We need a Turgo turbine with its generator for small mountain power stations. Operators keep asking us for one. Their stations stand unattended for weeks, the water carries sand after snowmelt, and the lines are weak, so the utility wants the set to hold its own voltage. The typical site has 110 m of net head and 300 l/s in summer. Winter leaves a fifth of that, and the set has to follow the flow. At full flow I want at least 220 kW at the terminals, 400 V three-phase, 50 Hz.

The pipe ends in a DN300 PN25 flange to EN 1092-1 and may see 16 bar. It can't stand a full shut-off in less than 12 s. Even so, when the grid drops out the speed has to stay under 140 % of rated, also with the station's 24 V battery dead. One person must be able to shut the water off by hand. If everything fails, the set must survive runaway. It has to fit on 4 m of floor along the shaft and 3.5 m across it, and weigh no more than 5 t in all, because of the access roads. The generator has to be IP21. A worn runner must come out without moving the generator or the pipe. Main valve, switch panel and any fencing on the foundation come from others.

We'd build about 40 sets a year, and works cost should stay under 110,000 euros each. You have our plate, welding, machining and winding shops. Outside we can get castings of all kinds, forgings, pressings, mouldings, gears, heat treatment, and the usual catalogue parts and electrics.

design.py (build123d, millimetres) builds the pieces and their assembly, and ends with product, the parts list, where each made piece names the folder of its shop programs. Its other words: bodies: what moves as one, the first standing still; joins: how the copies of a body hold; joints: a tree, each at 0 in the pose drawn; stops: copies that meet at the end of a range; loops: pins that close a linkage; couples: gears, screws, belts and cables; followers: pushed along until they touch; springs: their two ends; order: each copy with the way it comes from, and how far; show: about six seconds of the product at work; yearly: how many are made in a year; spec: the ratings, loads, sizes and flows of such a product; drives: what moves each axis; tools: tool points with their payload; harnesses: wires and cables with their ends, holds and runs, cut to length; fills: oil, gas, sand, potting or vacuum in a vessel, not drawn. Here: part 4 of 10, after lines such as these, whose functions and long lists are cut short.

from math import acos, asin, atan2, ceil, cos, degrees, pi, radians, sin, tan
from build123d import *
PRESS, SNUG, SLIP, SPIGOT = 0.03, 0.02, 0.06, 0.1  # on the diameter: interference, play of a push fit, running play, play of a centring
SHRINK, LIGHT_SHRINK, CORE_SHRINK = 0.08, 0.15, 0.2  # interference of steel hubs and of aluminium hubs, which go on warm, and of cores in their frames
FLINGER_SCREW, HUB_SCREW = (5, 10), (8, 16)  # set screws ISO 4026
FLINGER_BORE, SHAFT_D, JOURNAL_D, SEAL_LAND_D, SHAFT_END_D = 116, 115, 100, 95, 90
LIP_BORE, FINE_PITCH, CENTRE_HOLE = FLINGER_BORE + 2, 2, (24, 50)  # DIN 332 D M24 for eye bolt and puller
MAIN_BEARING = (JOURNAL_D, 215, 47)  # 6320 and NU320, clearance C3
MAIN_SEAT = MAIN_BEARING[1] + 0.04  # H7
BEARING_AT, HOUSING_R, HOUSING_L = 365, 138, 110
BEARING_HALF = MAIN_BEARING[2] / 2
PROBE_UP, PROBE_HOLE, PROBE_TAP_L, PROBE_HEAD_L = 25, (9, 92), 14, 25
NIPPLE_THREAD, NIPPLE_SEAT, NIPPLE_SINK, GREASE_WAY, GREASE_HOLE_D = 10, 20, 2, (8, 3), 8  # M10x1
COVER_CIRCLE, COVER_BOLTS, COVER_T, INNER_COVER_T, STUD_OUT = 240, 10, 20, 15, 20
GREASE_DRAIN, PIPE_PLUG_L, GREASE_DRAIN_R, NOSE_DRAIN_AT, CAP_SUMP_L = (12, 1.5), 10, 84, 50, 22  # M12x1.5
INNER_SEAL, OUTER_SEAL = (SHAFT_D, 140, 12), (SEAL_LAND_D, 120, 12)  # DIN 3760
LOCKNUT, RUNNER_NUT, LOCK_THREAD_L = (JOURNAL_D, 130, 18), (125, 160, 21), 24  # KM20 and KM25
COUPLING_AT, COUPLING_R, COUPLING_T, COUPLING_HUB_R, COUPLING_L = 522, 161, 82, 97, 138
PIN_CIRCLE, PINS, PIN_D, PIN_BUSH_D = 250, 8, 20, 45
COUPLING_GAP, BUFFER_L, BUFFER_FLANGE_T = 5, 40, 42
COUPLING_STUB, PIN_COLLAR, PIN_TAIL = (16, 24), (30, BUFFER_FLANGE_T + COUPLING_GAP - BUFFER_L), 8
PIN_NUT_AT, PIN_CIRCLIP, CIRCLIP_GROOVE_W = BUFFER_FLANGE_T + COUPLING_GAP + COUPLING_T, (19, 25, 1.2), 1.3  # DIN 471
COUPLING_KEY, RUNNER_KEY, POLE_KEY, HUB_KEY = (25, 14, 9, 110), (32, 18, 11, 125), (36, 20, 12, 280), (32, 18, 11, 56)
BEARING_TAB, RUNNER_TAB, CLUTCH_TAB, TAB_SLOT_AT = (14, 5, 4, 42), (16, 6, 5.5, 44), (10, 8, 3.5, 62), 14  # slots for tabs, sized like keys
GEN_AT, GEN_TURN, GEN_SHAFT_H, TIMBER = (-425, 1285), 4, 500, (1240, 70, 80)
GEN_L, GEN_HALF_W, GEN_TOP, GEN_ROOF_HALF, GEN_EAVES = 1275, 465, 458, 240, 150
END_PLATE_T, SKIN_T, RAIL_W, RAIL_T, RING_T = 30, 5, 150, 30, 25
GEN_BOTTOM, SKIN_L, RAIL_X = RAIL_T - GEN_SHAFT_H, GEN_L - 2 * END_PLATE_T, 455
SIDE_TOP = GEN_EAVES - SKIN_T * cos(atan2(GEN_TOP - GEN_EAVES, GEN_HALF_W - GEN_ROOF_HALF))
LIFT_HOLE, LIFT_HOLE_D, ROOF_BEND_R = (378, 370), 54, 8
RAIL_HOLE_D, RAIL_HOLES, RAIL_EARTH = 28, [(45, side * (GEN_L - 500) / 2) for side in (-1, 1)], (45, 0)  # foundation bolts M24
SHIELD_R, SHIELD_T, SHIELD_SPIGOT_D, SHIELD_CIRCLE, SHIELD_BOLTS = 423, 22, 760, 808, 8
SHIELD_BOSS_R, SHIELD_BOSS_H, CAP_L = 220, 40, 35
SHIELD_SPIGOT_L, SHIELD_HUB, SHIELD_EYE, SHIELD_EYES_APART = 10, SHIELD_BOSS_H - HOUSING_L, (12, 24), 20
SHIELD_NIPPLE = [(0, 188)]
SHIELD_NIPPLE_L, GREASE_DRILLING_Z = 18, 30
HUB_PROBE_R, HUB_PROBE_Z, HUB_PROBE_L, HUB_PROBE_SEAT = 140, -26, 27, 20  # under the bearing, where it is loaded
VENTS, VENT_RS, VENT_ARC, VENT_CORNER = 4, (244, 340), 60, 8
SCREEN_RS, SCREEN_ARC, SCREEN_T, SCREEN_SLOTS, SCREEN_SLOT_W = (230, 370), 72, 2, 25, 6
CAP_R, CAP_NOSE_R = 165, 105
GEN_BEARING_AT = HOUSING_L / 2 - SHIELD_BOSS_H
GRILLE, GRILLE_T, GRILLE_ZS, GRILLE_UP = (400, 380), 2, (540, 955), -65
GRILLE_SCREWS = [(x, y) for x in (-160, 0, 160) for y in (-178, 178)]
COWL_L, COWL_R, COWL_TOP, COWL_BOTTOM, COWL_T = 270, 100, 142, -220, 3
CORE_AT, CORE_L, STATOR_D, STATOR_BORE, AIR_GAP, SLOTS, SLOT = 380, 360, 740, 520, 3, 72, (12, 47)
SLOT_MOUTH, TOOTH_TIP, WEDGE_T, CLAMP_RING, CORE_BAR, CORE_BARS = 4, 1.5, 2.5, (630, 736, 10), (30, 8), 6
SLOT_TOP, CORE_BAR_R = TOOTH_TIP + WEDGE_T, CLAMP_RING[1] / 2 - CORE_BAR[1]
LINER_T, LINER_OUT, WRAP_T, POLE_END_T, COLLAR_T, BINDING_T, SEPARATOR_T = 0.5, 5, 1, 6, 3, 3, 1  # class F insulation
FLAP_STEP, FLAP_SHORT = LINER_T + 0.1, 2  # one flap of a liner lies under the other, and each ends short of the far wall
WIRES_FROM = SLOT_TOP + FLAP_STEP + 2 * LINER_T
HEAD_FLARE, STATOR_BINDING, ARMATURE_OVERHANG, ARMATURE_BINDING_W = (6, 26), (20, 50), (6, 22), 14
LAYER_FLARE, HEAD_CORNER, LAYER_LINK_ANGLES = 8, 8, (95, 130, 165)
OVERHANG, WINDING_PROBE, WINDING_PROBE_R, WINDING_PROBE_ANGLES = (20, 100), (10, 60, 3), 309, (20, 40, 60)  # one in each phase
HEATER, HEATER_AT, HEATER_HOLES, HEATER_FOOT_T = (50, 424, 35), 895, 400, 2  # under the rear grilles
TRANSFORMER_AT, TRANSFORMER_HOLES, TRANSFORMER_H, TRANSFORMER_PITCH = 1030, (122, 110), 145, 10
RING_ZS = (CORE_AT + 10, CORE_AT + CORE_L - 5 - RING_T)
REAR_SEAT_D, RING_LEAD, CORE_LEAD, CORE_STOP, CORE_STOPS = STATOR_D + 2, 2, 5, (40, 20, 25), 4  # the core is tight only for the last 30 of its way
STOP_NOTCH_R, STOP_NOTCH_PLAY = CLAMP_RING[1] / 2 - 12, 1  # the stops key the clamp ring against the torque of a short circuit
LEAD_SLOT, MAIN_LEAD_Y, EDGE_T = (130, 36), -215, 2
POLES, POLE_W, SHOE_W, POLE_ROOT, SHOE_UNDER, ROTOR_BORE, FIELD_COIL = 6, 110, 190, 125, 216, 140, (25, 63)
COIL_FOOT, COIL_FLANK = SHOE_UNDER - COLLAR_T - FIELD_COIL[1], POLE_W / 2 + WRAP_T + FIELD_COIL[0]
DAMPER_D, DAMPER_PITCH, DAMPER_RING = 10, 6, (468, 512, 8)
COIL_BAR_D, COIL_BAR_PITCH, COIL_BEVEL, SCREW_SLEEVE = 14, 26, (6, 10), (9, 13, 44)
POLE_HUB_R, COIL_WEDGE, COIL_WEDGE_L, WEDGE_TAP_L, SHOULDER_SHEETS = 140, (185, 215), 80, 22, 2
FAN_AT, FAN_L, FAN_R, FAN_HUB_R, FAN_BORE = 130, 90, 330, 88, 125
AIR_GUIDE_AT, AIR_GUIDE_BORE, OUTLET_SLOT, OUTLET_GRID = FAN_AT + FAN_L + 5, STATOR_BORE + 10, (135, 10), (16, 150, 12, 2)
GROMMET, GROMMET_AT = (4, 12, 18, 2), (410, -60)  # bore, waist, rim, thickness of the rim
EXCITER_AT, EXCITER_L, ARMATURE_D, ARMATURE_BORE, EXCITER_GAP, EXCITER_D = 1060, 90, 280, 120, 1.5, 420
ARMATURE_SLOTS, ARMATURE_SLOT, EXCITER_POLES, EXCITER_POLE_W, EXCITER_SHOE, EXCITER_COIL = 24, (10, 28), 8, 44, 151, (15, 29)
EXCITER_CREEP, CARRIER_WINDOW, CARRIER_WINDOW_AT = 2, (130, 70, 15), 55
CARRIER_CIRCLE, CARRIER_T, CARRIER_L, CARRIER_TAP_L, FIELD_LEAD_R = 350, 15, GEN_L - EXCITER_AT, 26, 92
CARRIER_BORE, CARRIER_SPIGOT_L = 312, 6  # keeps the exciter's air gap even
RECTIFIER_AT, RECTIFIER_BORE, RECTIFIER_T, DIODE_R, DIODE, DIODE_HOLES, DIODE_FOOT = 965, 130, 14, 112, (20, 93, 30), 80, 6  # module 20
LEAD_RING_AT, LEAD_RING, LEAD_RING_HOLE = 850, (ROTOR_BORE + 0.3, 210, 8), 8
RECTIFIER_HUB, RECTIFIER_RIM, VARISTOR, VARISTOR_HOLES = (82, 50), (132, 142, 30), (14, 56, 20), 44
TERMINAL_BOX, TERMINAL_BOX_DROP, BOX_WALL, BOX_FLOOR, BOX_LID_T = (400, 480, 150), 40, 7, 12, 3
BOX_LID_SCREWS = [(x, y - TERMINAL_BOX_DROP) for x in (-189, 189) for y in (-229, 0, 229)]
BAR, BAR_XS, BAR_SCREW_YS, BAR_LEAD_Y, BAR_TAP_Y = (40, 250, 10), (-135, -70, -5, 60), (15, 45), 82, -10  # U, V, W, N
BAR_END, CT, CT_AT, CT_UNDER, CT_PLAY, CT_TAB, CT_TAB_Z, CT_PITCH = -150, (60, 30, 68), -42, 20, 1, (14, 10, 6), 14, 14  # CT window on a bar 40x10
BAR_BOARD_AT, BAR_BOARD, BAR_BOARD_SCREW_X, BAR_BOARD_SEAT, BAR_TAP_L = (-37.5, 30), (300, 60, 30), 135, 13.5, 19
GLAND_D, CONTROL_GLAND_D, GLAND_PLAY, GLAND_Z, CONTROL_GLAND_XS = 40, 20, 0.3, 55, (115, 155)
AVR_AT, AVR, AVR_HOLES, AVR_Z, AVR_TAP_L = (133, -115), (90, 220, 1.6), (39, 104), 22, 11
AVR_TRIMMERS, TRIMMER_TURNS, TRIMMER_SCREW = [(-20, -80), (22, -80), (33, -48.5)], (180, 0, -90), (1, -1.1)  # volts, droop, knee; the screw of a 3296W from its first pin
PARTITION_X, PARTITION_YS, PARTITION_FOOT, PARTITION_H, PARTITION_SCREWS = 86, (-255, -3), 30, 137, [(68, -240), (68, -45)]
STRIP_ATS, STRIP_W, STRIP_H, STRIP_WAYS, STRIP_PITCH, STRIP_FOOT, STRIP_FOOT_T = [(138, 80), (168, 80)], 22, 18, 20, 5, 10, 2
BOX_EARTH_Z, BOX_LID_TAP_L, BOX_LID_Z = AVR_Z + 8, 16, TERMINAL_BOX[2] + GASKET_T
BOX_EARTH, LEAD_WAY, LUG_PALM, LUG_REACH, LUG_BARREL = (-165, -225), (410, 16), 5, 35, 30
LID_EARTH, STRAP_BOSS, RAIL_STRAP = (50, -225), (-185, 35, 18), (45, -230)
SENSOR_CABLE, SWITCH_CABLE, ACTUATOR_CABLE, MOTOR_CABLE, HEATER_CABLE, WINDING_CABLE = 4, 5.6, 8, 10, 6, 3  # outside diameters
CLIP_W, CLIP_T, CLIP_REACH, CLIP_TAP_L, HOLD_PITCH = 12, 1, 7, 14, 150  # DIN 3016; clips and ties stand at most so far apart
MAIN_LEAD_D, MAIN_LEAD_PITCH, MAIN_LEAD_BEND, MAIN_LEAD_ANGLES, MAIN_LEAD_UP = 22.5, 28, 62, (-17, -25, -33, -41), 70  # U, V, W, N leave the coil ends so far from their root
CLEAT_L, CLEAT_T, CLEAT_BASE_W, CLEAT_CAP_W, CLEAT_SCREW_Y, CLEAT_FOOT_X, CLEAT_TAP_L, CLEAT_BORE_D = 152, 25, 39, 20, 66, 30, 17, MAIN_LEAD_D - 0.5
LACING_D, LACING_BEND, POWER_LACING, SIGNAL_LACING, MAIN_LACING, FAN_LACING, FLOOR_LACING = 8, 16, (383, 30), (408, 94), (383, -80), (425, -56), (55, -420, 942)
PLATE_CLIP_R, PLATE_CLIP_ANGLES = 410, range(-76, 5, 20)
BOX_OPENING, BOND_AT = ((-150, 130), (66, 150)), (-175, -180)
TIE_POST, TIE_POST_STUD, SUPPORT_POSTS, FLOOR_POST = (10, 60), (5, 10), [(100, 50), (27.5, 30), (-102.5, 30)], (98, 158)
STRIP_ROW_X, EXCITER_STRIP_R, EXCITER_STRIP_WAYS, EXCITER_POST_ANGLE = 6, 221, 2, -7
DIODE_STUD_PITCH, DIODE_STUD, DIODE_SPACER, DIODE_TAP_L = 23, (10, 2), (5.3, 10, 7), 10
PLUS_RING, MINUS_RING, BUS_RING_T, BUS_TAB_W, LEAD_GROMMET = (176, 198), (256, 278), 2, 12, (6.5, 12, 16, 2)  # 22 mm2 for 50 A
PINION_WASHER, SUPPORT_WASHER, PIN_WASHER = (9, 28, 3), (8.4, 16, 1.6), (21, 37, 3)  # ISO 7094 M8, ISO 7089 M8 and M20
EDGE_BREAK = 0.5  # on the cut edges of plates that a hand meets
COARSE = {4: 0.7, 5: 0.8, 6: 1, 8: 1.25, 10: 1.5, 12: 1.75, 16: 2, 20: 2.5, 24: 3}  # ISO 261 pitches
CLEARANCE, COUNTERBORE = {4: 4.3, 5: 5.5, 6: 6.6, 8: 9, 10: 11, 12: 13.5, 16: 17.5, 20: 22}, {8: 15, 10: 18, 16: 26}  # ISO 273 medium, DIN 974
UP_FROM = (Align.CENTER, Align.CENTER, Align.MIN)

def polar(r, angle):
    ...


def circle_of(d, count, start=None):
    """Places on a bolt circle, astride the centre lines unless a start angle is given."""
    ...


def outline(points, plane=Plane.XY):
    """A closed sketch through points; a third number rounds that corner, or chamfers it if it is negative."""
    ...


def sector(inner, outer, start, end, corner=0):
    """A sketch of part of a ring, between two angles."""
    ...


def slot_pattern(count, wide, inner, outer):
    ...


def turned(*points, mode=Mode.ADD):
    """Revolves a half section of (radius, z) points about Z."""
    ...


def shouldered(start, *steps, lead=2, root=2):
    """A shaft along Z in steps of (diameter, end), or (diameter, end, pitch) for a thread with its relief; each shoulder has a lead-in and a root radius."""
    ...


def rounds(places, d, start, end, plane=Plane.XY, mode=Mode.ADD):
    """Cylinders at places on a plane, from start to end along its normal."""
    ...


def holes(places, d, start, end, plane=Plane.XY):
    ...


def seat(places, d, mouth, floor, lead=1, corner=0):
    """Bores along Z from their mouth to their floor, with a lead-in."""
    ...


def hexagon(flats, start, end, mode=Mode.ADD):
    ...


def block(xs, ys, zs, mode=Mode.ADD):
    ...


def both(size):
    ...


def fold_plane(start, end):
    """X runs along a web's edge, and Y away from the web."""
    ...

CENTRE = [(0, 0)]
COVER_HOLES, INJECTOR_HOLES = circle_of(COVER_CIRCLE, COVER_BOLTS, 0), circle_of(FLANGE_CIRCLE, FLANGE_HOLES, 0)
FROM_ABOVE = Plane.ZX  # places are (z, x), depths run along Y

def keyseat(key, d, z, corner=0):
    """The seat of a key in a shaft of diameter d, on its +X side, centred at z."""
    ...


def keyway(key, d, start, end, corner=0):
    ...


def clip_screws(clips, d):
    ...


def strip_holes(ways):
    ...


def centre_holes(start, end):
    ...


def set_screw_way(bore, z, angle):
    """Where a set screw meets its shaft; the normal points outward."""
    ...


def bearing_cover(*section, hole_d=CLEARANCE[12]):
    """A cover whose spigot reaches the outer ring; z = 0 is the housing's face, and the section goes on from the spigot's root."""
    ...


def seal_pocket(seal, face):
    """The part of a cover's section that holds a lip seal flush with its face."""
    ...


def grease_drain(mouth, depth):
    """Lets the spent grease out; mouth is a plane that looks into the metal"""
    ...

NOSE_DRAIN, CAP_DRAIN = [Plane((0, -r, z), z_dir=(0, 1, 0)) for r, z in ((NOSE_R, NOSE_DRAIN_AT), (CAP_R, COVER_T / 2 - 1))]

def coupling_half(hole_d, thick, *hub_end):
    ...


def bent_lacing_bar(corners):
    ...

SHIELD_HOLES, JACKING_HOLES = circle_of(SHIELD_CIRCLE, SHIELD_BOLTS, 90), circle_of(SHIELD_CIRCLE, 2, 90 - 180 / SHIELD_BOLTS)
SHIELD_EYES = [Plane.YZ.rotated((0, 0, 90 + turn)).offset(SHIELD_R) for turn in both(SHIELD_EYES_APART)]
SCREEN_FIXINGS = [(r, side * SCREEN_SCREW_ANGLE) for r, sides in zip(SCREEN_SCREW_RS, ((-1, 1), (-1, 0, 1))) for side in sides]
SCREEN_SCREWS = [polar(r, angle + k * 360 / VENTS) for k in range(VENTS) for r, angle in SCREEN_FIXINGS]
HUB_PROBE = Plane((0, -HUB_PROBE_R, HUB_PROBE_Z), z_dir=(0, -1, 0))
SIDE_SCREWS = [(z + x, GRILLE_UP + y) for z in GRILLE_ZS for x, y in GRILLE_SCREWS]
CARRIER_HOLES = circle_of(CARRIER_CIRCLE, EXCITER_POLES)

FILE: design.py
FLOOR_SCREWS = [(x, GEN_L / 2 - HEATER_AT) for x in both(HEATER_HOLES)]
FLOOR_SCREWS += [(x, GEN_L / 2 - TRANSFORMER_AT + y) for x in both(TRANSFORMER_HOLES[0]) for y in both(TRANSFORMER_HOLES[1])]
PLATE_CLIPS = [[Rot(0, 0, 90 + side * (angle - 90)) * Pos(PLATE_CLIP_R, 0, END_PLATE_T) for angle in PLATE_CLIP_ANGLES] for side in (1, -1)]  # at the drive end and at the rear
PLATE_CLIP_SCREWS = [tuple(screw.position)[:2] for clips in PLATE_CLIPS for screw in clip_screws(clips, SENSOR_CABLE)]
CLEAT_BORES = [(0, (1.5 - k) * MAIN_LEAD_PITCH) for k in range(len(BAR_XS))]
CLEAT_FEET, CLEAT_SCREWS = [(CLEAT_FOOT_X, y) for y in both(2 * MAIN_LEAD_PITCH)], [(y, CLEAT_T / 2) for y in both(2 * CLEAT_SCREW_Y)]
CLEAT_TAPS = [(LEAD_WAY[0] + x, MAIN_LEAD_Y + y) for x, y in CLEAT_FEET]


def make_timber():
    with BuildPart() as timber:
        Box(*TIMBER)
    return timber.part


def make_foot_rail():
    with BuildPart() as rail:
        Box(RAIL_W, GEN_L, RAIL_T, align=UP_FROM)
        chamfer(rail.edges().filter_by(Plane.XY) - rail.edges().group_by(Axis.X)[0].group_by(Axis.Z)[-1], EDGE_BREAK)
        seat(RAIL_HOLES, RAIL_HOLE_D, RAIL_T, 0, lead=EDGE_BREAK)
        holes([RAIL_EARTH, RAIL_STRAP], 12, 0, RAIL_T)
    return rail.part


def make_end_plate():
    with BuildPart() as plate:
        extrude(outline([(-GEN_HALF_W, GEN_BOTTOM), (GEN_HALF_W, GEN_BOTTOM), (GEN_HALF_W, GEN_TOP, 75), (-GEN_HALF_W, GEN_TOP, 75)]), END_PLATE_T)
        chamfer(plate.edges().filter_by(Plane.XY) - plate.edges().group_by(Axis.Y)[0], EDGE_BREAK)
        holes(CENTRE, SHIELD_SPIGOT_D, 0, END_PLATE_T)
        seat([(x, LIFT_HOLE[1]) for x in both(2 * LIFT_HOLE[0])], LIFT_HOLE_D, 0, END_PLATE_T, lead=EDGE_BREAK)
        holes(SHIELD_HOLES, 16, 0, END_PLATE_T)
        holes(PLATE_CLIP_SCREWS, 5, END_PLATE_T - CLIP_TAP_L, END_PLATE_T)  # inside, for the clips of a thermometer's cable
    return plate.part


def roof_section():
    with BuildSketch() as sketch:
        with BuildLine():
            FilletPolyline((GEN_HALF_W, GEN_EAVES), (GEN_ROOF_HALF, GEN_TOP), (-GEN_ROOF_HALF, GEN_TOP), (-GEN_HALF_W, GEN_EAVES), radius=ROOF_BEND_R + SKIN_T)
            offset(amount=SKIN_T, side=Side.LEFT)
        make_face()
    return sketch.sketch


def make_frame_roof():
    with BuildPart() as roof:
        extrude(roof_section(), SKIN_L)
    return roof.part


def frame_inside():
    side = GEN_HALF_W - SKIN_T
    edge = [(side, GEN_BOTTOM), (side, GEN_EAVES - 2), (GEN_ROOF_HALF - 3, GEN_TOP - SKIN_T, 10)]
    return outline(edge + [(-x, *rest) for x, *rest in edge[::-1]])


def make_air_guide():
    """Shrouds the fan, which thus draws its air through the poles and over the windings, and not round its own rim"""
    with BuildPart() as guide:
        extrude(frame_inside(), SKIN_T)
        holes(CENTRE, AIR_GUIDE_BORE, 0, SKIN_T)
        holes([GROMMET_AT], GROMMET[1], 0, SKIN_T)
    return guide.part


def frame_ring(bore, lead_ways):
    """Holds the stator core, which comes in from +Z; the cooling air passes its corners"""
    with BuildPart() as ring:
        extrude(frame_inside(), RING_T)
        seat(CENTRE, bore, RING_T, 0, lead=RING_LEAD)
        holes([(x, -365) for x in both(720)], 130, 0, RING_T)
        with BuildSketch():
            with Locations(*[(x, y) for x in both(2 * LEAD_WAY[0]) for y in lead_ways]):
                SlotOverall(*LEAD_SLOT, rotation=90)
        extrude(amount=RING_T, mode=Mode.SUBTRACT)
    return ring.part


def make_frame_ring():
    return frame_ring(STATOR_D, [LEAD_WAY[1]])


def rear_ring_blank():
    return frame_ring(REAR_SEAT_D, [LEAD_WAY[1], MAIN_LEAD_Y])


def make_rear_ring():
    with BuildPart() as ring:
        add(rear_ring_blank())
        holes(CLEAT_TAPS, 6, 0, RING_T)
    return ring.part


def cleat_half(wide):
    """The main leads pass along Z, and the halves meet at x = 0."""
    with BuildPart() as half:
        block((0, wide), both(CLEAT_L), (0, CLEAT_T))
        holes(CLEAT_BORES, CLEAT_BORE_D, 0, CLEAT_T)
    return half.part


def make_lead_cleat():
    """Braces the main leads against a short circuit, with no steel between the phases"""
    with BuildPart() as cleat:
        add(cleat_half(CLEAT_BASE_W))
        holes(CLEAT_FEET, CLEARANCE[6], 0, CLEAT_T)
        holes(CLEAT_SCREWS, 6, 0, CLEAT_TAP_L, Plane.YZ)
    return cleat.part


def make_cleat_cap():
    """Squeezes the leads' silicone by 0.5 as it seats on the cleat"""
    with BuildPart() as cap:
        add(cleat_half(-CLEAT_CAP_W))
        holes(CLEAT_SCREWS, CLEARANCE[6], -CLEAT_CAP_W, 0, Plane.YZ)
    return cap.part


LACING_SPANS = {"fan": (END_PLATE_T, AIR_GUIDE_AT), "front": (AIR_GUIDE_AT + SKIN_T, RING_ZS[0]), "middle": (RING_ZS[0] + RING_T, RING_ZS[1]), "rear": (RING_ZS[1] + RING_T, GEN_L - END_PLATE_T)}
FLOOR_LACING_PATH = [(POWER_LACING[0], POWER_LACING[1] - LACING_D / 2), (POWER_LACING[0], FLOOR_LACING[1]), FLOOR_LACING[:2], (FLOOR_LACING[0], GEN_BOTTOM)]


def lacing_bar(start, end):
    """Welded between two plates of the frame; a loom is tied along it"""
    with BuildPart() as bar:
        rounds(CENTRE, LACING_D, 0, end - start)
    return bar.part


def make_fan_lacing_bar():
    return lacing_bar(*LACING_SPANS["fan"])


def make_front_lacing_bar():
    return lacing_bar(*LACING_SPANS["front"])


def make_middle_lacing_bar():
    return lacing_bar(*LACING_SPANS["middle"])


def make_rear_lacing_bar():
    return lacing_bar(*LACING_SPANS["rear"])


def make_floor_lacing_bar():
    """Leads the loom down to heater and transformer, outside the stator's way in"""
    return bent_lacing_bar(FLOOR_LACING_PATH)


def make_core_stop():
    """Welded to the front ring; the stator's clamp ring is pressed home against it, with a notch over its step. X is the radius, and Y runs from the ring's face"""
    (foot, finger, thick), heel, face = CORE_STOP, STATOR_D / 2 + 5, CORE_AT - CLAMP_RING[2] - RING_ZS[0]
    tip, key_r, key_end = CLAMP_RING[1] / 2 - finger, STOP_NOTCH_R + STOP_NOTCH_PLAY, face + CLAMP_RING[2] - STOP_NOTCH_PLAY
    step = [(heel, key_end), (key_r, key_end), (key_r, face)]
    with BuildPart() as stop:
        extrude(outline([(heel, 0), *step, (tip, face), (tip, face - finger), (heel + foot, face - finger, -15), (heel + foot, 0)]), thick / 2, both=True)
    return stop.part


def make_frame_side():
    """X runs along the shaft from the drive-end face."""
    with BuildPart() as side:
        with BuildSketch():
            with Locations((END_PLATE_T, GEN_BOTTOM)):
                Rectangle(SKIN_L, SIDE_TOP - GEN_BOTTOM, align=Align.MIN)
            with Locations(*[(z, GRILLE_UP) for z in GRILLE_ZS]):
                RectangleRounded(340, 336, 50, mode=Mode.SUBTRACT)
            with Locations(((END_PLATE_T + COWL_T + AIR_GUIDE_AT) / 2, -35)):  # air outlet under the cowl
                with GridLocations(*OUTLET_GRID):
                    SlotOverall(*OUTLET_SLOT, rotation=90, mode=Mode.SUBTRACT)
        extrude(amount=SKIN_T)
        holes(SIDE_SCREWS, CLEARANCE[8], 0, SKIN_T)
    return side.part


def make_frame_floor():
    with BuildPart() as floor:
        Box(2 * RAIL_X - RAIL_W, GEN_L, SKIN_T, align=UP_FROM)
        holes(FLOOR_SCREWS, CLEARANCE[8], 0, SKIN_T)
        holes([(0, y) for y in both(SKIN_L - 100)], 6, 0, SKIN_T)  # let condensed water out
    return floor.part


def make_grille():
    with BuildPart() as grille:
        with BuildSketch():
            RectangleRounded(*GRILLE, 8)
            with PolarLocations(112, 48):
                Polygon((-54, -2.2), (54, -5), (54, 5), (-54, 2.2), align=None, mode=Mode.SUBTRACT)
            with PolarLocations(32, 12):
                Rectangle(20, 6, mode=Mode.SUBTRACT)
            for corner in range(45, 360, 90):
                with PolarLocations(192, 5, corner - 10, 25):
                    Rectangle(28, 9, mode=Mode.SUBTRACT)
        extrude(amount=GRILLE_T)
        holes(GRILLE_SCREWS, CLEARANCE[8], 0, GRILLE_T)
    return grille.part


def make_stator_grille():
    """Its outer slots run out to a square border."""
    with BuildSketch() as rays:
        with PolarLocations(0, 48):
            Polygon((84, -3), (235, -5), (235, 5), (84, 3), align=None)
        Rectangle(325, 325, mode=Mode.INTERSECT)
        with PolarLocations(0, 24):
            Polygon((22, -1.5), (72, -5), (72, 5), (22, 1.5), align=None)
    with BuildPart() as grille:
        with BuildSketch():
            RectangleRounded(*GRILLE, 8)
            add(rays.sketch, mode=Mode.SUBTRACT)
        extrude(amount=GRILLE_T)
        holes(GRILLE_SCREWS, CLEARANCE[8], 0, GRILLE_T)
    return grille.part


COWL_DROP = COWL_TOP - COWL_R - COWL_BOTTOM


def make_cowl():
    """Turns the warm air down; the origin is the centre of its curve."""
    with BuildPart() as cowl:
        extrude(sector(COWL_R - COWL_T, COWL_R, 0, 90), COWL_L / 2, both=True)
        block((COWL_R - COWL_T, COWL_R), (-COWL_DROP, 0), both(COWL_L))
    return cowl.part


def make_cowl_cheek():
    inside = COWL_R - COWL_T
    with BuildPart() as cheek:
        with BuildSketch():
            Circle(inside)
            Rectangle(inside, inside, align=Align.MIN, mode=Mode.INTERSECT)
            Rectangle(inside, COWL_DROP, align=(Align.MIN, Align.MAX))
        extrude(amount=COWL_T / 2, both=True)
    return cheek.part


SHIELD_INSIDE = [(HOUSING_R + 2, SHIELD_HUB), (HOUSING_R + 6, -CARRIER_SPIGOT_L, 8), ((CARRIER_BORE - SPIGOT) / 2, -CARRIER_SPIGOT_L, -1), ((CARRIER_BORE - SPIGOT) / 2, 0, 1),
                 (SHIELD_SPIGOT_D / 2 - 18, 0, 4), (SHIELD_SPIGOT_D / 2 - 16, -SHIELD_SPIGOT_L)]
SHIELD_OUTSIDE = [(SHIELD_R, SHIELD_T, 4), (SHIELD_BOSS_R + 4, SHIELD_T, 5), (SHIELD_BOSS_R, SHIELD_BOSS_H, 6)]


def shield_section():
    bore, spigot = MAIN_SEAT / 2, (SHIELD_SPIGOT_D - SPIGOT) / 2
    return [(bore, SHIELD_HUB, -1), *SHIELD_INSIDE, (spigot, -SHIELD_SPIGOT_L, -2), (spigot, 0), (SHIELD_R, 0), *SHIELD_OUTSIDE, (bore, SHIELD_BOSS_H, -1)]


def vent_window():
    return sector(*VENT_RS, *both(VENT_ARC), VENT_CORNER)


def make_end_shield():
    """z = 0 lies on the end plate; four windows let air in."""
    drilling = [(GREASE_DRILLING_Z, 0)]
    with BuildPart() as shield:
        turned(*shield_section())
        with BuildSketch():
            with PolarLocations(0, VENTS):
                add(vent_window())
        extrude(amount=SHIELD_T, mode=Mode.SUBTRACT)
        holes(SCREEN_SCREWS, 6, 0, SHIELD_T)
        holes(SHIELD_HOLES, CLEARANCE[16], 0, SHIELD_T)
        holes(JACKING_HOLES, 16, 0, SHIELD_T)
        holes(COVER_HOLES, CLEARANCE[12], SHIELD_HUB, SHIELD_BOSS_H)
        holes(CARRIER_HOLES, 12, 0, CARRIER_TAP_L)
        holes(SHIELD_NIPPLE, NIPPLE_THREAD, SHIELD_BOSS_H - SHIELD_NIPPLE_L, SHIELD_BOSS_H)
        holes(drilling, NIPPLE_THREAD - 1, 0, SHIELD_BOSS_R, FROM_ABOVE)  # grease way, plugged at its mouth
        holes(drilling, NIPPLE_THREAD, SHIELD_BOSS_R - PROBE_TAP_L, SHIELD_R, FROM_ABOVE)
        holes(CENTRE, PROBE_HOLE[0], -HUB_PROBE_L, 0, HUB_PROBE)  # thermometer pocket
        holes(CENTRE, NIPPLE_THREAD, -PROBE_TAP_L, 0, HUB_PROBE)
        holes(CENTRE, HUB_PROBE_SEAT, 0, PROBE_HEAD_L, HUB_PROBE)
        block(both(GREASE_WAY[0]), (0, MAIN_BEARING[1] / 2 + GREASE_WAY[1]), (SHIELD_HUB, SHIELD_BOSS_H), Mode.SUBTRACT)
        for eye in SHIELD_EYES:
            holes([(0, SHIELD_T / 2)], SHIELD_EYE[0], -SHIELD_EYE[1], 0, eye)  # for eye bolts
    return shield.part


def make_vent_screen():
    (inner, outer), pitch = VENT_RS, VENT_ARC / SCREEN_SLOTS
    with BuildPart() as screen:
        with BuildSketch():
            add(sector(*SCREEN_RS, *both(SCREEN_ARC), 4))
            with PolarLocations((inner + outer) / 2, SCREEN_SLOTS, (pitch - VENT_ARC) / 2, VENT_ARC):
                SlotOverall(outer - inner, SCREEN_SLOT_W, mode=Mode.SUBTRACT)
        extrude(amount=SCREEN_T)
        holes([polar(*fixing) for fixing in SCREEN_FIXINGS], CLEARANCE[6], 0, SCREEN_T)
    return screen.part


def make_drive_end_cap():
    with BuildPart() as cap:
        bearing_cover((CAP_R, 0), (CAP_R, COVER_T, 5), (CAP_NOSE_R, COVER_T, 2), (CAP_NOSE_R, CAP_L, 5), *seal_pocket(OUTER_SEAL, CAP_L), (SEAL_LAND_D / 2 + 1, 0))
        grease_drain(CAP_DRAIN, CAP_R - GREASE_DRAIN_R)
        holes([(0, -GREASE_DRAIN_R)], GREASE_DRAIN[0], 0, CAP_SUMP_L)
    return cap.part


# ---------------------------------------------------------------- Generator cores, windings and rotor

def slot_winding(count, wide, inner, outer, length, straight, head):
    """Coil sides in the lined slots, and the ring of their ends, whose section is head, at each end of the core."""
    with BuildPart() as winding:
        extrude(Pos(0, 0, -straight) * slot_pattern(count, wide - 2 * LINER_T, inner, outer), length + 2 * straight)
        turned(*[(r, -straight - z, *corner) for r, z, *corner in head])
        turned(*[(r, length + straight + z, *corner) for r, z, *corner in head])
    return winding.part


def half_shut_slots(count, wide, face, depth, length):
    """Slots that run from a core's face, outward or inward, with a narrow mouth between the teeth's tips."""
    way = 1 if depth > 0 else -1
    extrude(slot_pattern(count, wide, *sorted((face + way * TOOTH_TIP, face + depth))), length, mode=Mode.SUBTRACT)
    extrude(slot_pattern(count, SLOT_MOUTH, face - SLOT_TOP, face + SLOT_TOP), length, mode=Mode.SUBTRACT)


def slot_wedge(wide, length):
    """Lies under the teeth's tips and keeps the wires in their slot."""
    with BuildPart() as wedge:
        block((0, WEDGE_T), both(wide - 0.2), (-LINER_OUT, length + LINER_OUT))
    return wedge.part


def slot_liner(slot, length):
    """A trough of paper from the slot's floor, at x = 0; its two flaps are folded over the wires, one on the other, under the wedge."""
    half, high = slot[0] / 2, slot[1] - SLOT_TOP
    tip, inside = FLAP_SHORT - half, half - LINER_T
    over, under = [[(0, half, 2 * LINER_T), (top, half, 2 * LINER_T), (top, tip), (top - LINER_T, tip), (top - LINER_T, inside, LINER_T), (LINER_T, inside, LINER_T)]
                   for top in (high, high - FLAP_STEP)]
    with BuildPart() as liner:
        extrude(outline(over + [(x, -y, *bend) for x, y, *bend in under[::-1]], Plane.XY.offset(-LINER_OUT)), length + 2 * LINER_OUT)
    return liner.part


def pole_end(wide, high):
    """Stands on a pole's end face, so that wrap and coil turn on its round edges and not on the corners of the sheets."""
    with BuildPart() as end:
        with BuildSketch():
            SlotOverall(wide, POLE_END_T, rotation=90)
        extrude(amount=high)
    return end.part


def pole_coil(wide, long, build, high, under=WRAP_T):
    """Wound round a pole that stands along Z, over what lies under it."""
    with BuildPart() as coil:
        with BuildSketch():
            for layer, mode in ((under + build, Mode.ADD), (under, Mode.SUBTRACT)):
                RectangleRounded(long + 2 * (POLE_END_T + layer), wide + 2 * layer, POLE_END_T / 2 + layer, mode=mode)
        extrude(amount=high)
    return coil.part


def core_bar_notches(length):
    extrude(slot_pattern(CORE_BARS, CORE_BAR[0] + 0.4, CORE_BAR_R, STATOR_D), length, mode=Mode.SUBTRACT)


def make_stator_core():
    """Its back has a seat for each frame ring, and the sheets before each are cut smaller, as a lead-in."""
    front, rear, step = (STATOR_D + CORE_SHRINK) / 2, (REAR_SEAT_D + CORE_SHRINK) / 2, RING_ZS[1] - CORE_AT - CORE_LEAD
    with BuildPart() as core:
        turned((STATOR_BORE / 2, 0), (front - 1, 0), (front, CORE_LEAD), (front, step - CORE_LEAD), (rear, step), (rear, CORE_L), (STATOR_BORE / 2, CORE_L))
        half_shut_slots(SLOTS, SLOT[0], STATOR_BORE / 2, SLOT[1], CORE_L)
        core_bar_notches(CORE_L)
    return core.part


def make_clamp_ring():
    """Presses the stator's sheets together, and has a notch for each core stop"""
    bore, outside, thick = CLAMP_RING
    with BuildPart() as ring:
        rounds(CENTRE, outside, 0, thick)
        holes(CENTRE, bore, 0, thick)
        core_bar_notches(thick)
        extrude(Rot(0, 0, 180 / CORE_STOPS) * slot_pattern(CORE_STOPS, CORE_STOP[2] + 2 * STOP_NOTCH_PLAY, STOP_NOTCH_R, STATOR_D), thick, mode=Mode.SUBTRACT)
    return ring.part


def make_core_bar():
    """Welded to both clamp rings while the stack is in the press."""
    with BuildPart() as bar:
        Box(*CORE_BAR[::-1], CORE_L + 2 * CLAMP_RING[2])
    return bar.part


def make_stator_wedge():
    return slot_wedge(SLOT[0], CORE_L)


def make_stator_liner():
    return slot_liner(SLOT, CORE_L)


SLOT_FLOOR, ARMATURE_SLOT_FLOOR = STATOR_BORE / 2 + SLOT[1], ARMATURE_D / 2 - ARMATURE_SLOT[1]
SEPARATOR_R = STATOR_BORE / 2 + (SLOT_TOP + SLOT[1]) / 2


def make_layer_separator():
    """Slid in over the lower coil side of a slot, before the upper one is laid."""
    with BuildPart() as separator:
        block((0, SEPARATOR_T), both(SLOT[0] - 2 * LINER_T), (-LINER_OUT, CORE_L + LINER_OUT))
    return separator.part


def make_stator_winding():
    """The lower of two like layers in series, each with three phases, six paths and 6 conductors of 17 mm2 in a slot: 24 turns a phase in all, in star."""
    inner, (straight, head), (root, tip) = SEPARATOR_R + SEPARATOR_T, OVERHANG, HEAD_FLARE
    section = [(inner + 1, 0), (SLOT_FLOOR + root, 0), (SLOT_FLOOR + tip, head, HEAD_CORNER), (inner + LAYER_FLARE, head, HEAD_CORNER)]  # in one with the papers between the phases' ends
    return slot_winding(SLOTS, SLOT[0], inner, SLOT_FLOOR - 2 * LINER_T, CORE_L, straight, section)


def make_upper_winding():
    """The stator's second layer, laid on the separators two slots further round."""
    inner, (straight, head) = STATOR_BORE / 2 + WIRES_FROM, OVERHANG
    section = [(inner + 1, 0), (SEPARATOR_R + 1, 0), (SEPARATOR_R + LAYER_FLARE, head, HEAD_CORNER), (inner + 5, head, HEAD_CORNER)]
    return slot_winding(SLOTS, SLOT[0], inner, SEPARATOR_R, CORE_L, straight, section)


def make_stator_binding():
    """Glass tape round the flared coil ends, which a short circuit would force apart."""
    root, tip = HEAD_FLARE
    seat_line = [(SLOT_FLOOR + root + (tip - root) * z / OVERHANG[1], z) for z in STATOR_BINDING]
    with BuildPart() as binding:
        turned(*seat_line, *[(r + BINDING_T, z) for r, z in seat_line[::-1]])
    return binding.part

DAMPERS = [polar(sum(DAMPER_RING[:2]) / 4, pole * 360 / POLES + k * DAMPER_PITCH) for pole in range(POLES) for k in range(-2, 3)]
COIL_BARS = [tuple(Vector(SHOE_UNDER + COIL_BAR_D / 2, k * COIL_BAR_PITCH / 2).rotate(Axis.Z, pole * 360 / POLES))[:2] for pole in range(POLES) for k in (-3, -1, 1, 3)]
POLE_GAPS = [Plane((0, 0, CORE_L / 2), x_dir=(0, 0, 1), z_dir=(x, y, 0)) for x, y in circle_of(2, POLES)]  # Z points outward


def make_pole_core():
    radius = STATOR_BORE / 2 - AIR_GAP
    with BuildPart() as core:
        with BuildSketch():
            RegularPolygon(POLE_ROOT, POLES, major_radius=False, rotation=180 / POLES)
            Circle(POLE_HUB_R, mode=Mode.INTERSECT)
            with PolarLocations(0, POLES):
                Rectangle(SHOE_UNDER, POLE_W, align=(Align.MIN, Align.CENTER))
            with PolarLocations(SHOE_UNDER, POLES):
                Rectangle(50, SHOE_W, align=(Align.MIN, Align.CENTER))
            Circle(radius, mode=Mode.INTERSECT)
        extrude(amount=CORE_L)
        holes(CENTRE, ROTOR_BORE, 0, CORE_L)
        holes(CENTRE, ROTOR_BORE + 5, CORE_L - SHOULDER_SHEETS, CORE_L)  # the last sheets clear the shoulder's radius
        keyway(POLE_KEY, ROTOR_BORE, 0, CORE_L)
        holes(DAMPERS, DAMPER_D + 0.2, 0, CORE_L)
        holes(COIL_BARS, COIL_BAR_D + SPIGOT, 0, CORE_L)
        for gap in POLE_GAPS:
            holes(CENTRE, 8, POLE_HUB_R - WEDGE_TAP_L, POLE_HUB_R, gap)
    return core.part


def make_damper_bar():
    with BuildPart() as bar:
        Cylinder(DAMPER_D / 2, CORE_L + 2 * DAMPER_RING[2])
    return bar.part


def make_damper_ring():
    """Closes the bars to a cage, which damps the rotor's hunting on the grid."""
    bore, outside, thick = DAMPER_RING
    with BuildPart() as ring:
        rounds(CENTRE, outside, 0, thick)
        holes(CENTRE, bore, 0, thick)
        holes(DAMPERS, DAMPER_D + 0.2, 0, thick)
    return ring.part


def coil_wedge_section():
    half = radians(180 / POLES)
    side = [((r * sin(half) - COIL_FLANK) / cos(half), r) for r in COIL_WEDGE]
    return side + [(-y, r) for y, r in side[::-1]]


def make_coil_wedge():
    """Drawn in between two field coils, which would bulge at runaway speed."""
    with BuildPart() as wedge:
        extrude(outline(coil_wedge_section(), Plane.YZ), COIL_WEDGE_L / 2, both=True)
        holes(CENTRE, CLEARANCE[8], *COIL_WEDGE)
    return wedge.part


def make_screw_sleeve():
    """Insulates a wedge's screw where it passes between two coils."""
    return make_ring(*SCREW_SLEEVE)


def make_coil_bar():
    """Goes through a pole's shoe, and carries the coil's ends against their centrifugal pull."""
    with BuildPart() as bar:
        Cylinder(COIL_BAR_D / 2, CORE_L + 2 * (POLE_END_T + WRAP_T + FIELD_COIL[0]))
    return bar.part


def make_pole_end():
    return pole_end(POLE_W, FIELD_COIL[1] + COLLAR_T)


def make_pole_wrap():
    return pole_coil(POLE_W, CORE_L, WRAP_T, FIELD_COIL[1] + COLLAR_T, under=0)


def make_pole_collar():
    """Half of the plate by which the coil bears on the pole's shoe."""
    with BuildPart() as collar:
        add(pole_coil(POLE_W, CORE_L, FIELD_COIL[0], COLLAR_T, under=WRAP_T + 0.2))
        split(bisect_by=Plane.YZ.offset(0.5))
    return collar.part


def make_field_coil():
    """120 turns of 10 mm2 strip, 50 A at full load, 0.3 ohm when hot; its outer layers step back from the neighbour. All are wound alike, and every second is connected in reverse."""
    with BuildPart() as coil:
        add(pole_coil(POLE_W, CORE_L, *FIELD_COIL))
        foot = coil.faces().sort_by(Axis.Z)[0]
        chamfer(foot.outer_wire().edges(), *COIL_BEVEL, reference=foot)
    return coil.part


GEN_COUPLING_AT = -SHIELD_BOSS_H - CAP_L - 10
GEN_SHAFT_ENDS = (GEN_COUPLING_AT - COUPLING_L, GEN_L - GEN_BEARING_AT + BEARING_HALF + LOCK_THREAD_L)
GEN_KEYS = [(COUPLING_KEY, SHAFT_END_D, GEN_COUPLING_AT - COUPLING_L / 2), (HUB_KEY, FAN_BORE, FAN_AT + FAN_L / 2), (POLE_KEY, ROTOR_BORE, CORE_AT + CORE_L / 2),
            (HUB_KEY, ARMATURE_BORE, EXCITER_AT + EXCITER_L / 2)]
GEN_TABS = [(BEARING_TAB, JOURNAL_D, GEN_L / 2 + end * (GEN_L / 2 - GEN_BEARING_AT + BEARING_HALF + TAB_SLOT_AT)) for end in (-1, 1)]


def make_generator_shaft():
    outer, inner = GEN_BEARING_AT - BEARING_HALF, GEN_BEARING_AT + BEARING_HALF
    start, end = GEN_SHAFT_ENDS
    with BuildPart() as shaft:
        shouldered(start, (SHAFT_END_D + SHRINK, GEN_COUPLING_AT), (SEAL_LAND_D, outer - LOCK_THREAD_L), (JOURNAL_D, outer + 3, FINE_PITCH),
                   (JOURNAL_D + PRESS, inner), (SHAFT_D, FAN_AT), (FAN_BORE + LIGHT_SHRINK, FAN_AT + FAN_L), (ROTOR_BORE - 3, CORE_AT),
                   (ROTOR_BORE + SHRINK, CORE_AT + CORE_L), (ROTOR_BORE + 16, CORE_AT + CORE_L + 30), (ROTOR_BORE, RECTIFIER_AT),
                   (RECTIFIER_BORE + LIGHT_SHRINK, EXCITER_AT), (ARMATURE_BORE + SHRINK, EXCITER_AT + EXCITER_L), (SHAFT_D, GEN_L - inner),
                   (JOURNAL_D + PRESS, GEN_L - outer - 3), (JOURNAL_D, end, FINE_PITCH))
        for seated in GEN_KEYS + GEN_TABS:
            keyseat(*seated)
        centre_holes(start, end)
    return shaft.part


FAN_WAY, RECTIFIER_WAY = set_screw_way(FAN_BORE + LIGHT_SHRINK, FAN_L - 20, 180), set_screw_way(RECTIFIER_BORE + LIGHT_SHRINK, RECTIFIER_HUB[1] - 10, 80)


def make_fan():
    """Blades on both faces draw air through the poles and through the end shield."""
    with BuildPart() as fan:
        turned((FAN_BORE / 2, 0, -1), (FAN_HUB_R, 0), (FAN_HUB_R, 18, 8), (FAN_R, 18), (FAN_R, 28), (FAN_HUB_R, 28, 8), (FAN_HUB_R, FAN_L), (FAN_BORE / 2, FAN_L, -2))
        extrude(slot_pattern(11, 8, 200, FAN_R - 2), FAN_L)
        keyway(HUB_KEY, FAN_BORE, 0, FAN_L)
        holes(CENTRE, HUB_SCREW[0], -1, FAN_HUB_R - FAN_BORE / 2, FAN_WAY)
    return fan.part


def make_armature_core():
    with BuildPart() as core:
        rounds(CENTRE, ARMATURE_D, 0, EXCITER_L)
        holes(CENTRE, ARMATURE_BORE, 0, EXCITER_L)
        holes(CENTRE, ARMATURE_BORE + 5, 0, SHOULDER_SHEETS)  # the first sheets clear the shoulder's radius
        half_shut_slots(ARMATURE_SLOTS, ARMATURE_SLOT[0], ARMATURE_D / 2, -ARMATURE_SLOT[1], EXCITER_L)
        keyway(HUB_KEY, ARMATURE_BORE, 0, EXCITER_L)
    return core.part


def make_armature_liner():
    return slot_liner(ARMATURE_SLOT, EXCITER_L)


ARMATURE_HEAD = (ARMATURE_SLOT_FLOOR - 4, ARMATURE_D / 2 - SLOT_TOP - 2)


def make_armature_winding():
    """Three phases, 67 V 41 A, for the rotating diodes."""
    (inner, outer), (straight, head) = ARMATURE_HEAD, ARMATURE_OVERHANG
    section = [(inner, 0), (outer, 0), (outer, head, 8), (inner, head, 8)]
    return slot_winding(ARMATURE_SLOTS, ARMATURE_SLOT[0], ARMATURE_SLOT_FLOOR + 2 * LINER_T, ARMATURE_D / 2 - WIRES_FROM, EXCITER_L, straight, section)


def make_armature_binding():
    """Glass tape, wound under tension, holds the coil ends at runaway speed."""
    bore = 2 * ARMATURE_HEAD[1]
    return make_ring(bore, bore + 2 * BINDING_T, ARMATURE_BINDING_W)


def make_armature_wedge():
    return slot_wedge(ARMATURE_SLOT[0], EXCITER_L)


def make_exciter_core():
    bore, yoke = ARMATURE_D / 2 + EXCITER_GAP, EXCITER_D / 2 - 22
    with BuildPart() as core:
        with BuildSketch():
            Circle((EXCITER_D + CORE_SHRINK) / 2)
            Circle(yoke, mode=Mode.SUBTRACT)
            add(slot_pattern(EXCITER_POLES, EXCITER_POLE_W, bore, yoke + 1))
            add(slot_pattern(EXCITER_POLES, 72, bore - 10, EXCITER_SHOE))
            Circle(bore, mode=Mode.SUBTRACT)
        extrude(amount=EXCITER_L)
    return core.part


def make_exciter_pole_end():
    return pole_end(EXCITER_POLE_W, EXCITER_COIL[1] + 2 * EXCITER_CREEP)


def make_exciter_wrap():
    return pole_coil(EXCITER_POLE_W, EXCITER_L, WRAP_T, EXCITER_COIL[1] + 2 * EXCITER_CREEP, under=0)


def make_exciter_coil():
    """220 turns of 1.25 mm wire, 1.4 ohm when hot, 4.8 A from the regulator. All are wound alike, and every second is connected in reverse."""
    return pole_coil(EXCITER_POLE_W, EXCITER_L, *EXCITER_COIL)


def carrier_casting():
    """A drum on the inside of the rear end shield; its windows let the cooling air into the exciter."""
    r, eye = EXCITER_D / 2, CARRIER_BORE / 2 - 4
    with BuildPart() as drum:
        turned((eye, 0), (r + 12, 0), (r + 12, CARRIER_L), (r - 5, CARRIER_L), (r - 5, CARRIER_T, 4), (eye, CARRIER_T))
        with BuildSketch(Plane.XZ, Plane.YZ):
            with Locations((0, CARRIER_WINDOW_AT)):
                RectangleRounded(*CARRIER_WINDOW)
        extrude(amount=EXCITER_D, both=True, mode=Mode.SUBTRACT)
    return drum.part


EXCITER_STRIP = Rot(0, 0, 180 + 180 / EXCITER_POLES) * Pos(EXCITER_STRIP_R, 0, CARRIER_L)
EXCITER_STRIP_SCREWS = [tuple((EXCITER_STRIP * Pos(*at)).position)[:2] for at in strip_holes(EXCITER_STRIP_WAYS)]
EXCITER_POST = Rot(0, 0, EXCITER_POST_ANGLE) * EXCITER_STRIP
EXCITER_POST_TAPS = [tuple(EXCITER_POST.position)[:2]]


def make_exciter_carrier():
    with BuildPart() as carrier:
        add(carrier_casting())
        seat(CENTRE, EXCITER_D, CARRIER_L, CARRIER_L - EXCITER_L)
        seat(CENTRE, CARRIER_BORE, 0, CARRIER_T)
        holes(CARRIER_HOLES, CLEARANCE[12], 0, CARRIER_T)
        holes(EXCITER_STRIP_SCREWS, 4, CARRIER_L - AVR_TAP_L, CARRIER_L)
        holes(EXCITER_POST_TAPS, TIE_POST_STUD[0], CARRIER_L - CLIP_TAP_L, CARRIER_L)
    return carrier.part


*DIODE_PLACES, VARISTOR_PLACE = [Rot(0, 0, angle) * Pos(DIODE_R, 0, RECTIFIER_T) for angle in (0, 120, 240, 180)]
VARISTOR_SCREWS, FIELD_LEAD_HOLES = [(-DIODE_R, y) for y in both(VARISTOR_HOLES)], circle_of(2 * FIELD_LEAD_R, 3)
DIODE_SCREWS = [tuple((place * Pos(0, y)).position)[:2] for place in DIODE_PLACES for y in both(DIODE_HOLES)]


def rectifier_blank():
    (hub, long), (_, rim, high) = RECTIFIER_HUB, RECTIFIER_RIM
    with BuildPart() as blank:
        turned((RECTIFIER_BORE / 2, 0, -2), (rim, 0, -1), (rim, high, -1), (hub, high), (hub, long, -1), (RECTIFIER_BORE / 2, long, -1))
    return blank.part


def make_rectifier_disc():
    """Heat sink of the three diode modules; its rim takes their centrifugal load."""
    hub, (inside, _, high) = RECTIFIER_HUB[0], RECTIFIER_RIM
    with BuildPart() as disc:
        add(rectifier_blank())
        turned((hub, RECTIFIER_T), (inside, RECTIFIER_T), (inside, high), (hub, high), mode=Mode.SUBTRACT)
        holes(DIODE_SCREWS + VARISTOR_SCREWS, 5, 0, RECTIFIER_T)
        holes(FIELD_LEAD_HOLES, 12, 0, RECTIFIER_T)
        holes(CENTRE, HUB_SCREW[0], -1, hub - RECTIFIER_BORE / 2, RECTIFIER_WAY)
    return disc.part


def bus_ring(bore, outside, side):
    """Joins the like poles of the three diode modules; as a closed ring it is balanced, and carries its own centrifugal load."""
    stud = Vector(DIODE_R, side * DIODE_STUD_PITCH)
    root = stud.normalized() * (bore + outside) / 4
    with BuildSketch() as tab:
        with Locations(fold_plane(stud, root).location):
            Rectangle((root - stud).length, BUS_TAB_W, align=(Align.MIN, Align.CENTER))
            Circle(BUS_TAB_W / 2)
            Circle(CLEARANCE[5] / 2, mode=Mode.SUBTRACT)
    with BuildPart() as ring:
        with BuildSketch():
            Circle(outside / 2)
            Circle(bore / 2, mode=Mode.SUBTRACT)
            with PolarLocations(0, len(DIODE_PLACES)):
                add(tab.sketch)
        extrude(amount=BUS_RING_T)
    return ring.part


def make_plus_ring():
    return bus_ring(*PLUS_RING, 1)


def make_minus_ring():
    return bus_ring(*MINUS_RING, -1)


def make_lead_ring():
    """Holds the field leads against their centrifugal pull, half way from the diodes to the poles."""
    with BuildPart() as ring:
        add(make_ring(*LEAD_RING))
        holes(FIELD_LEAD_HOLES, LEAD_RING_HOLE, 0, LEAD_RING[2])
    return ring.part


def make_generator_coupling():
    return coupling_half(PIN_BUSH_D, BUFFER_FLANGE_T, (COUPLING_HUB_R, 0, 4))


def make_coupling_pin():
    """Its nut clamps its collar to the turbine's half; the buffer starts at z = 0. It draws out toward the generator, with both machines in place."""
    (thread, long), shoulder_at, groove = COUPLING_STUB, PIN_NUT_AT - 2, -PIN_WASHER[2]
    with BuildPart() as pin:
        shouldered(-PIN_TAIL, (PIN_D - SNUG, shoulder_at), (thread, shoulder_at + long, COARSE[thread]), lead=1.2)
        hexagon(PIN_COLLAR[0], BUFFER_L, BUFFER_L + PIN_COLLAR[1])
        turned((PIN_CIRCLIP[0] / 2, groove), (PIN_D, groove), (PIN_D, groove - CIRCLIP_GROOVE_W), (PIN_CIRCLIP[0] / 2, groove - CIRCLIP_GROOVE_W), mode=Mode.SUBTRACT)
    return pin.part


# ---------------------------------------------------------------- Terminal box, on the generator's far side

def terminal_box_outline(inset=0, z=0):
    with BuildSketch(Plane.XY.offset(z)) as sketch:
        with Locations((0, -TERMINAL_BOX_DROP)):
            RectangleRounded(TERMINAL_BOX[0] - 2 * inset, TERMINAL_BOX[1] - 2 * inset, 12 - inset)
    return sketch.sketch


BOX_BOTTOM = -TERMINAL_BOX_DROP - TERMINAL_BOX[1] / 2
BAR_BOARD_SCREWS = [(BAR_BOARD_AT[0] + x, BAR_BOARD_AT[1]) for x in both(2 * BAR_BOARD_SCREW_X)]
BOARD_HOLES = [(x * AVR_HOLES[0], y * AVR_HOLES[1]) for x in (-1, 1) for y in (-1, 0, 1)]
TRIMMER_SCREWS = [tuple(Vector(at) + Vector(TRIMMER_SCREW).rotate(Axis.Z, turn))[:2] for at, turn in zip(AVR_TRIMMERS, TRIMMER_TURNS)]
AVR_SCREWS, TRIMMER_HOLES = [[(AVR_AT[0] + x, AVR_AT[1] + y) for x, y in places] for places in (BOARD_HOLES, TRIMMER_SCREWS)]
STRIP_SCREWS = [(x, y + end) for x, y in STRIP_ATS for _, end in strip_holes(STRIP_WAYS)]
GLAND_WAYS = [(x, GLAND_D + GLAND_PLAY) for x in BAR_XS] + [(x, CONTROL_GLAND_D + GLAND_PLAY) for x in CONTROL_GLAND_XS]  # gland holes M40 and M20
SUPPORT_HOLES = [(x, 0) for x in both(2 * BAR_BOARD_SCREW_X)]
SUPPORT_TAPS = [(x - BAR_BOARD_AT[0], y - BAR_BOARD_AT[1]) for x in BAR_XS for y in BAR_SCREW_YS]
SUPPORT_POST_TAPS = [(x - BAR_BOARD_AT[0], y - BAR_BOARD_AT[1]) for x, y in SUPPORT_POSTS]
BAR_BOLT_YS = (BAR_END + 20, BAR_END + 60, BAR_LEAD_Y)  # bar end 40, DIN 43673
CT_SCREWS = [(0, y) for y in both(CT[1] + CT_TAB[1])]
STRAP_SEAT = Plane((-TERMINAL_BOX[0] / 2 - STRAP_BOSS[2], *STRAP_BOSS[:2]), z_dir=(-1, 0, 0))  # for the earth strap to the frame


def terminal_box_casting():
    """Aluminium, so that no steel rings a single phase."""
    deep, ((left, right), (low, high)) = TERMINAL_BOX[2], BOX_OPENING
    with BuildPart() as room:
        extrude(terminal_box_outline(BOX_WALL, BOX_FLOOR), deep)
        fillet(room.edges().group_by(Axis.Z)[0], 4)
    with BuildPart() as box:
        extrude(terminal_box_outline(), deep)
        add(room.part, mode=Mode.SUBTRACT)
        rounds(BOX_LID_SCREWS, 20, BOX_FLOOR, deep)
        rounds(AVR_SCREWS + STRIP_SCREWS, 10, BOX_FLOOR, AVR_Z)
        rounds([BOX_EARTH], 30, BOX_FLOOR, BOX_EARTH_Z)
        rounds(CENTRE, 30, -STRAP_BOSS[2], 0, STRAP_SEAT)
        extrude(outline([(left, low, 15), (right, low, 15), (right, high, 15), (left, high, 15)]), BOX_FLOOR, mode=Mode.SUBTRACT)
    return box.part


def make_terminal_box():
    deep = TERMINAL_BOX[2]
    with BuildPart() as box:
        add(terminal_box_casting())
        holes(GRILLE_SCREWS, CLEARANCE[8], 0, BOX_FLOOR)
        holes(BAR_BOARD_SCREWS, 8, 0, BOX_FLOOR)
        holes([*PARTITION_SCREWS, FLOOR_POST], 5, 0, BOX_FLOOR)
        holes([BOND_AT], 6, 0, BOX_FLOOR)
        holes(AVR_SCREWS + STRIP_SCREWS, 4, AVR_Z - AVR_TAP_L, AVR_Z)
        holes([BOX_EARTH], 12, 0, BOX_EARTH_Z)
        holes(CENTRE, 12, -STRAP_BOSS[2] - BOX_WALL, 0, STRAP_SEAT)
        holes(BOX_LID_SCREWS, 8, deep - BOX_LID_TAP_L, deep)
        for x, d in GLAND_WAYS:
            holes([(GLAND_Z, x)], d, BOX_BOTTOM, BOX_BOTTOM + BOX_WALL, FROM_ABOVE)
    return box.part
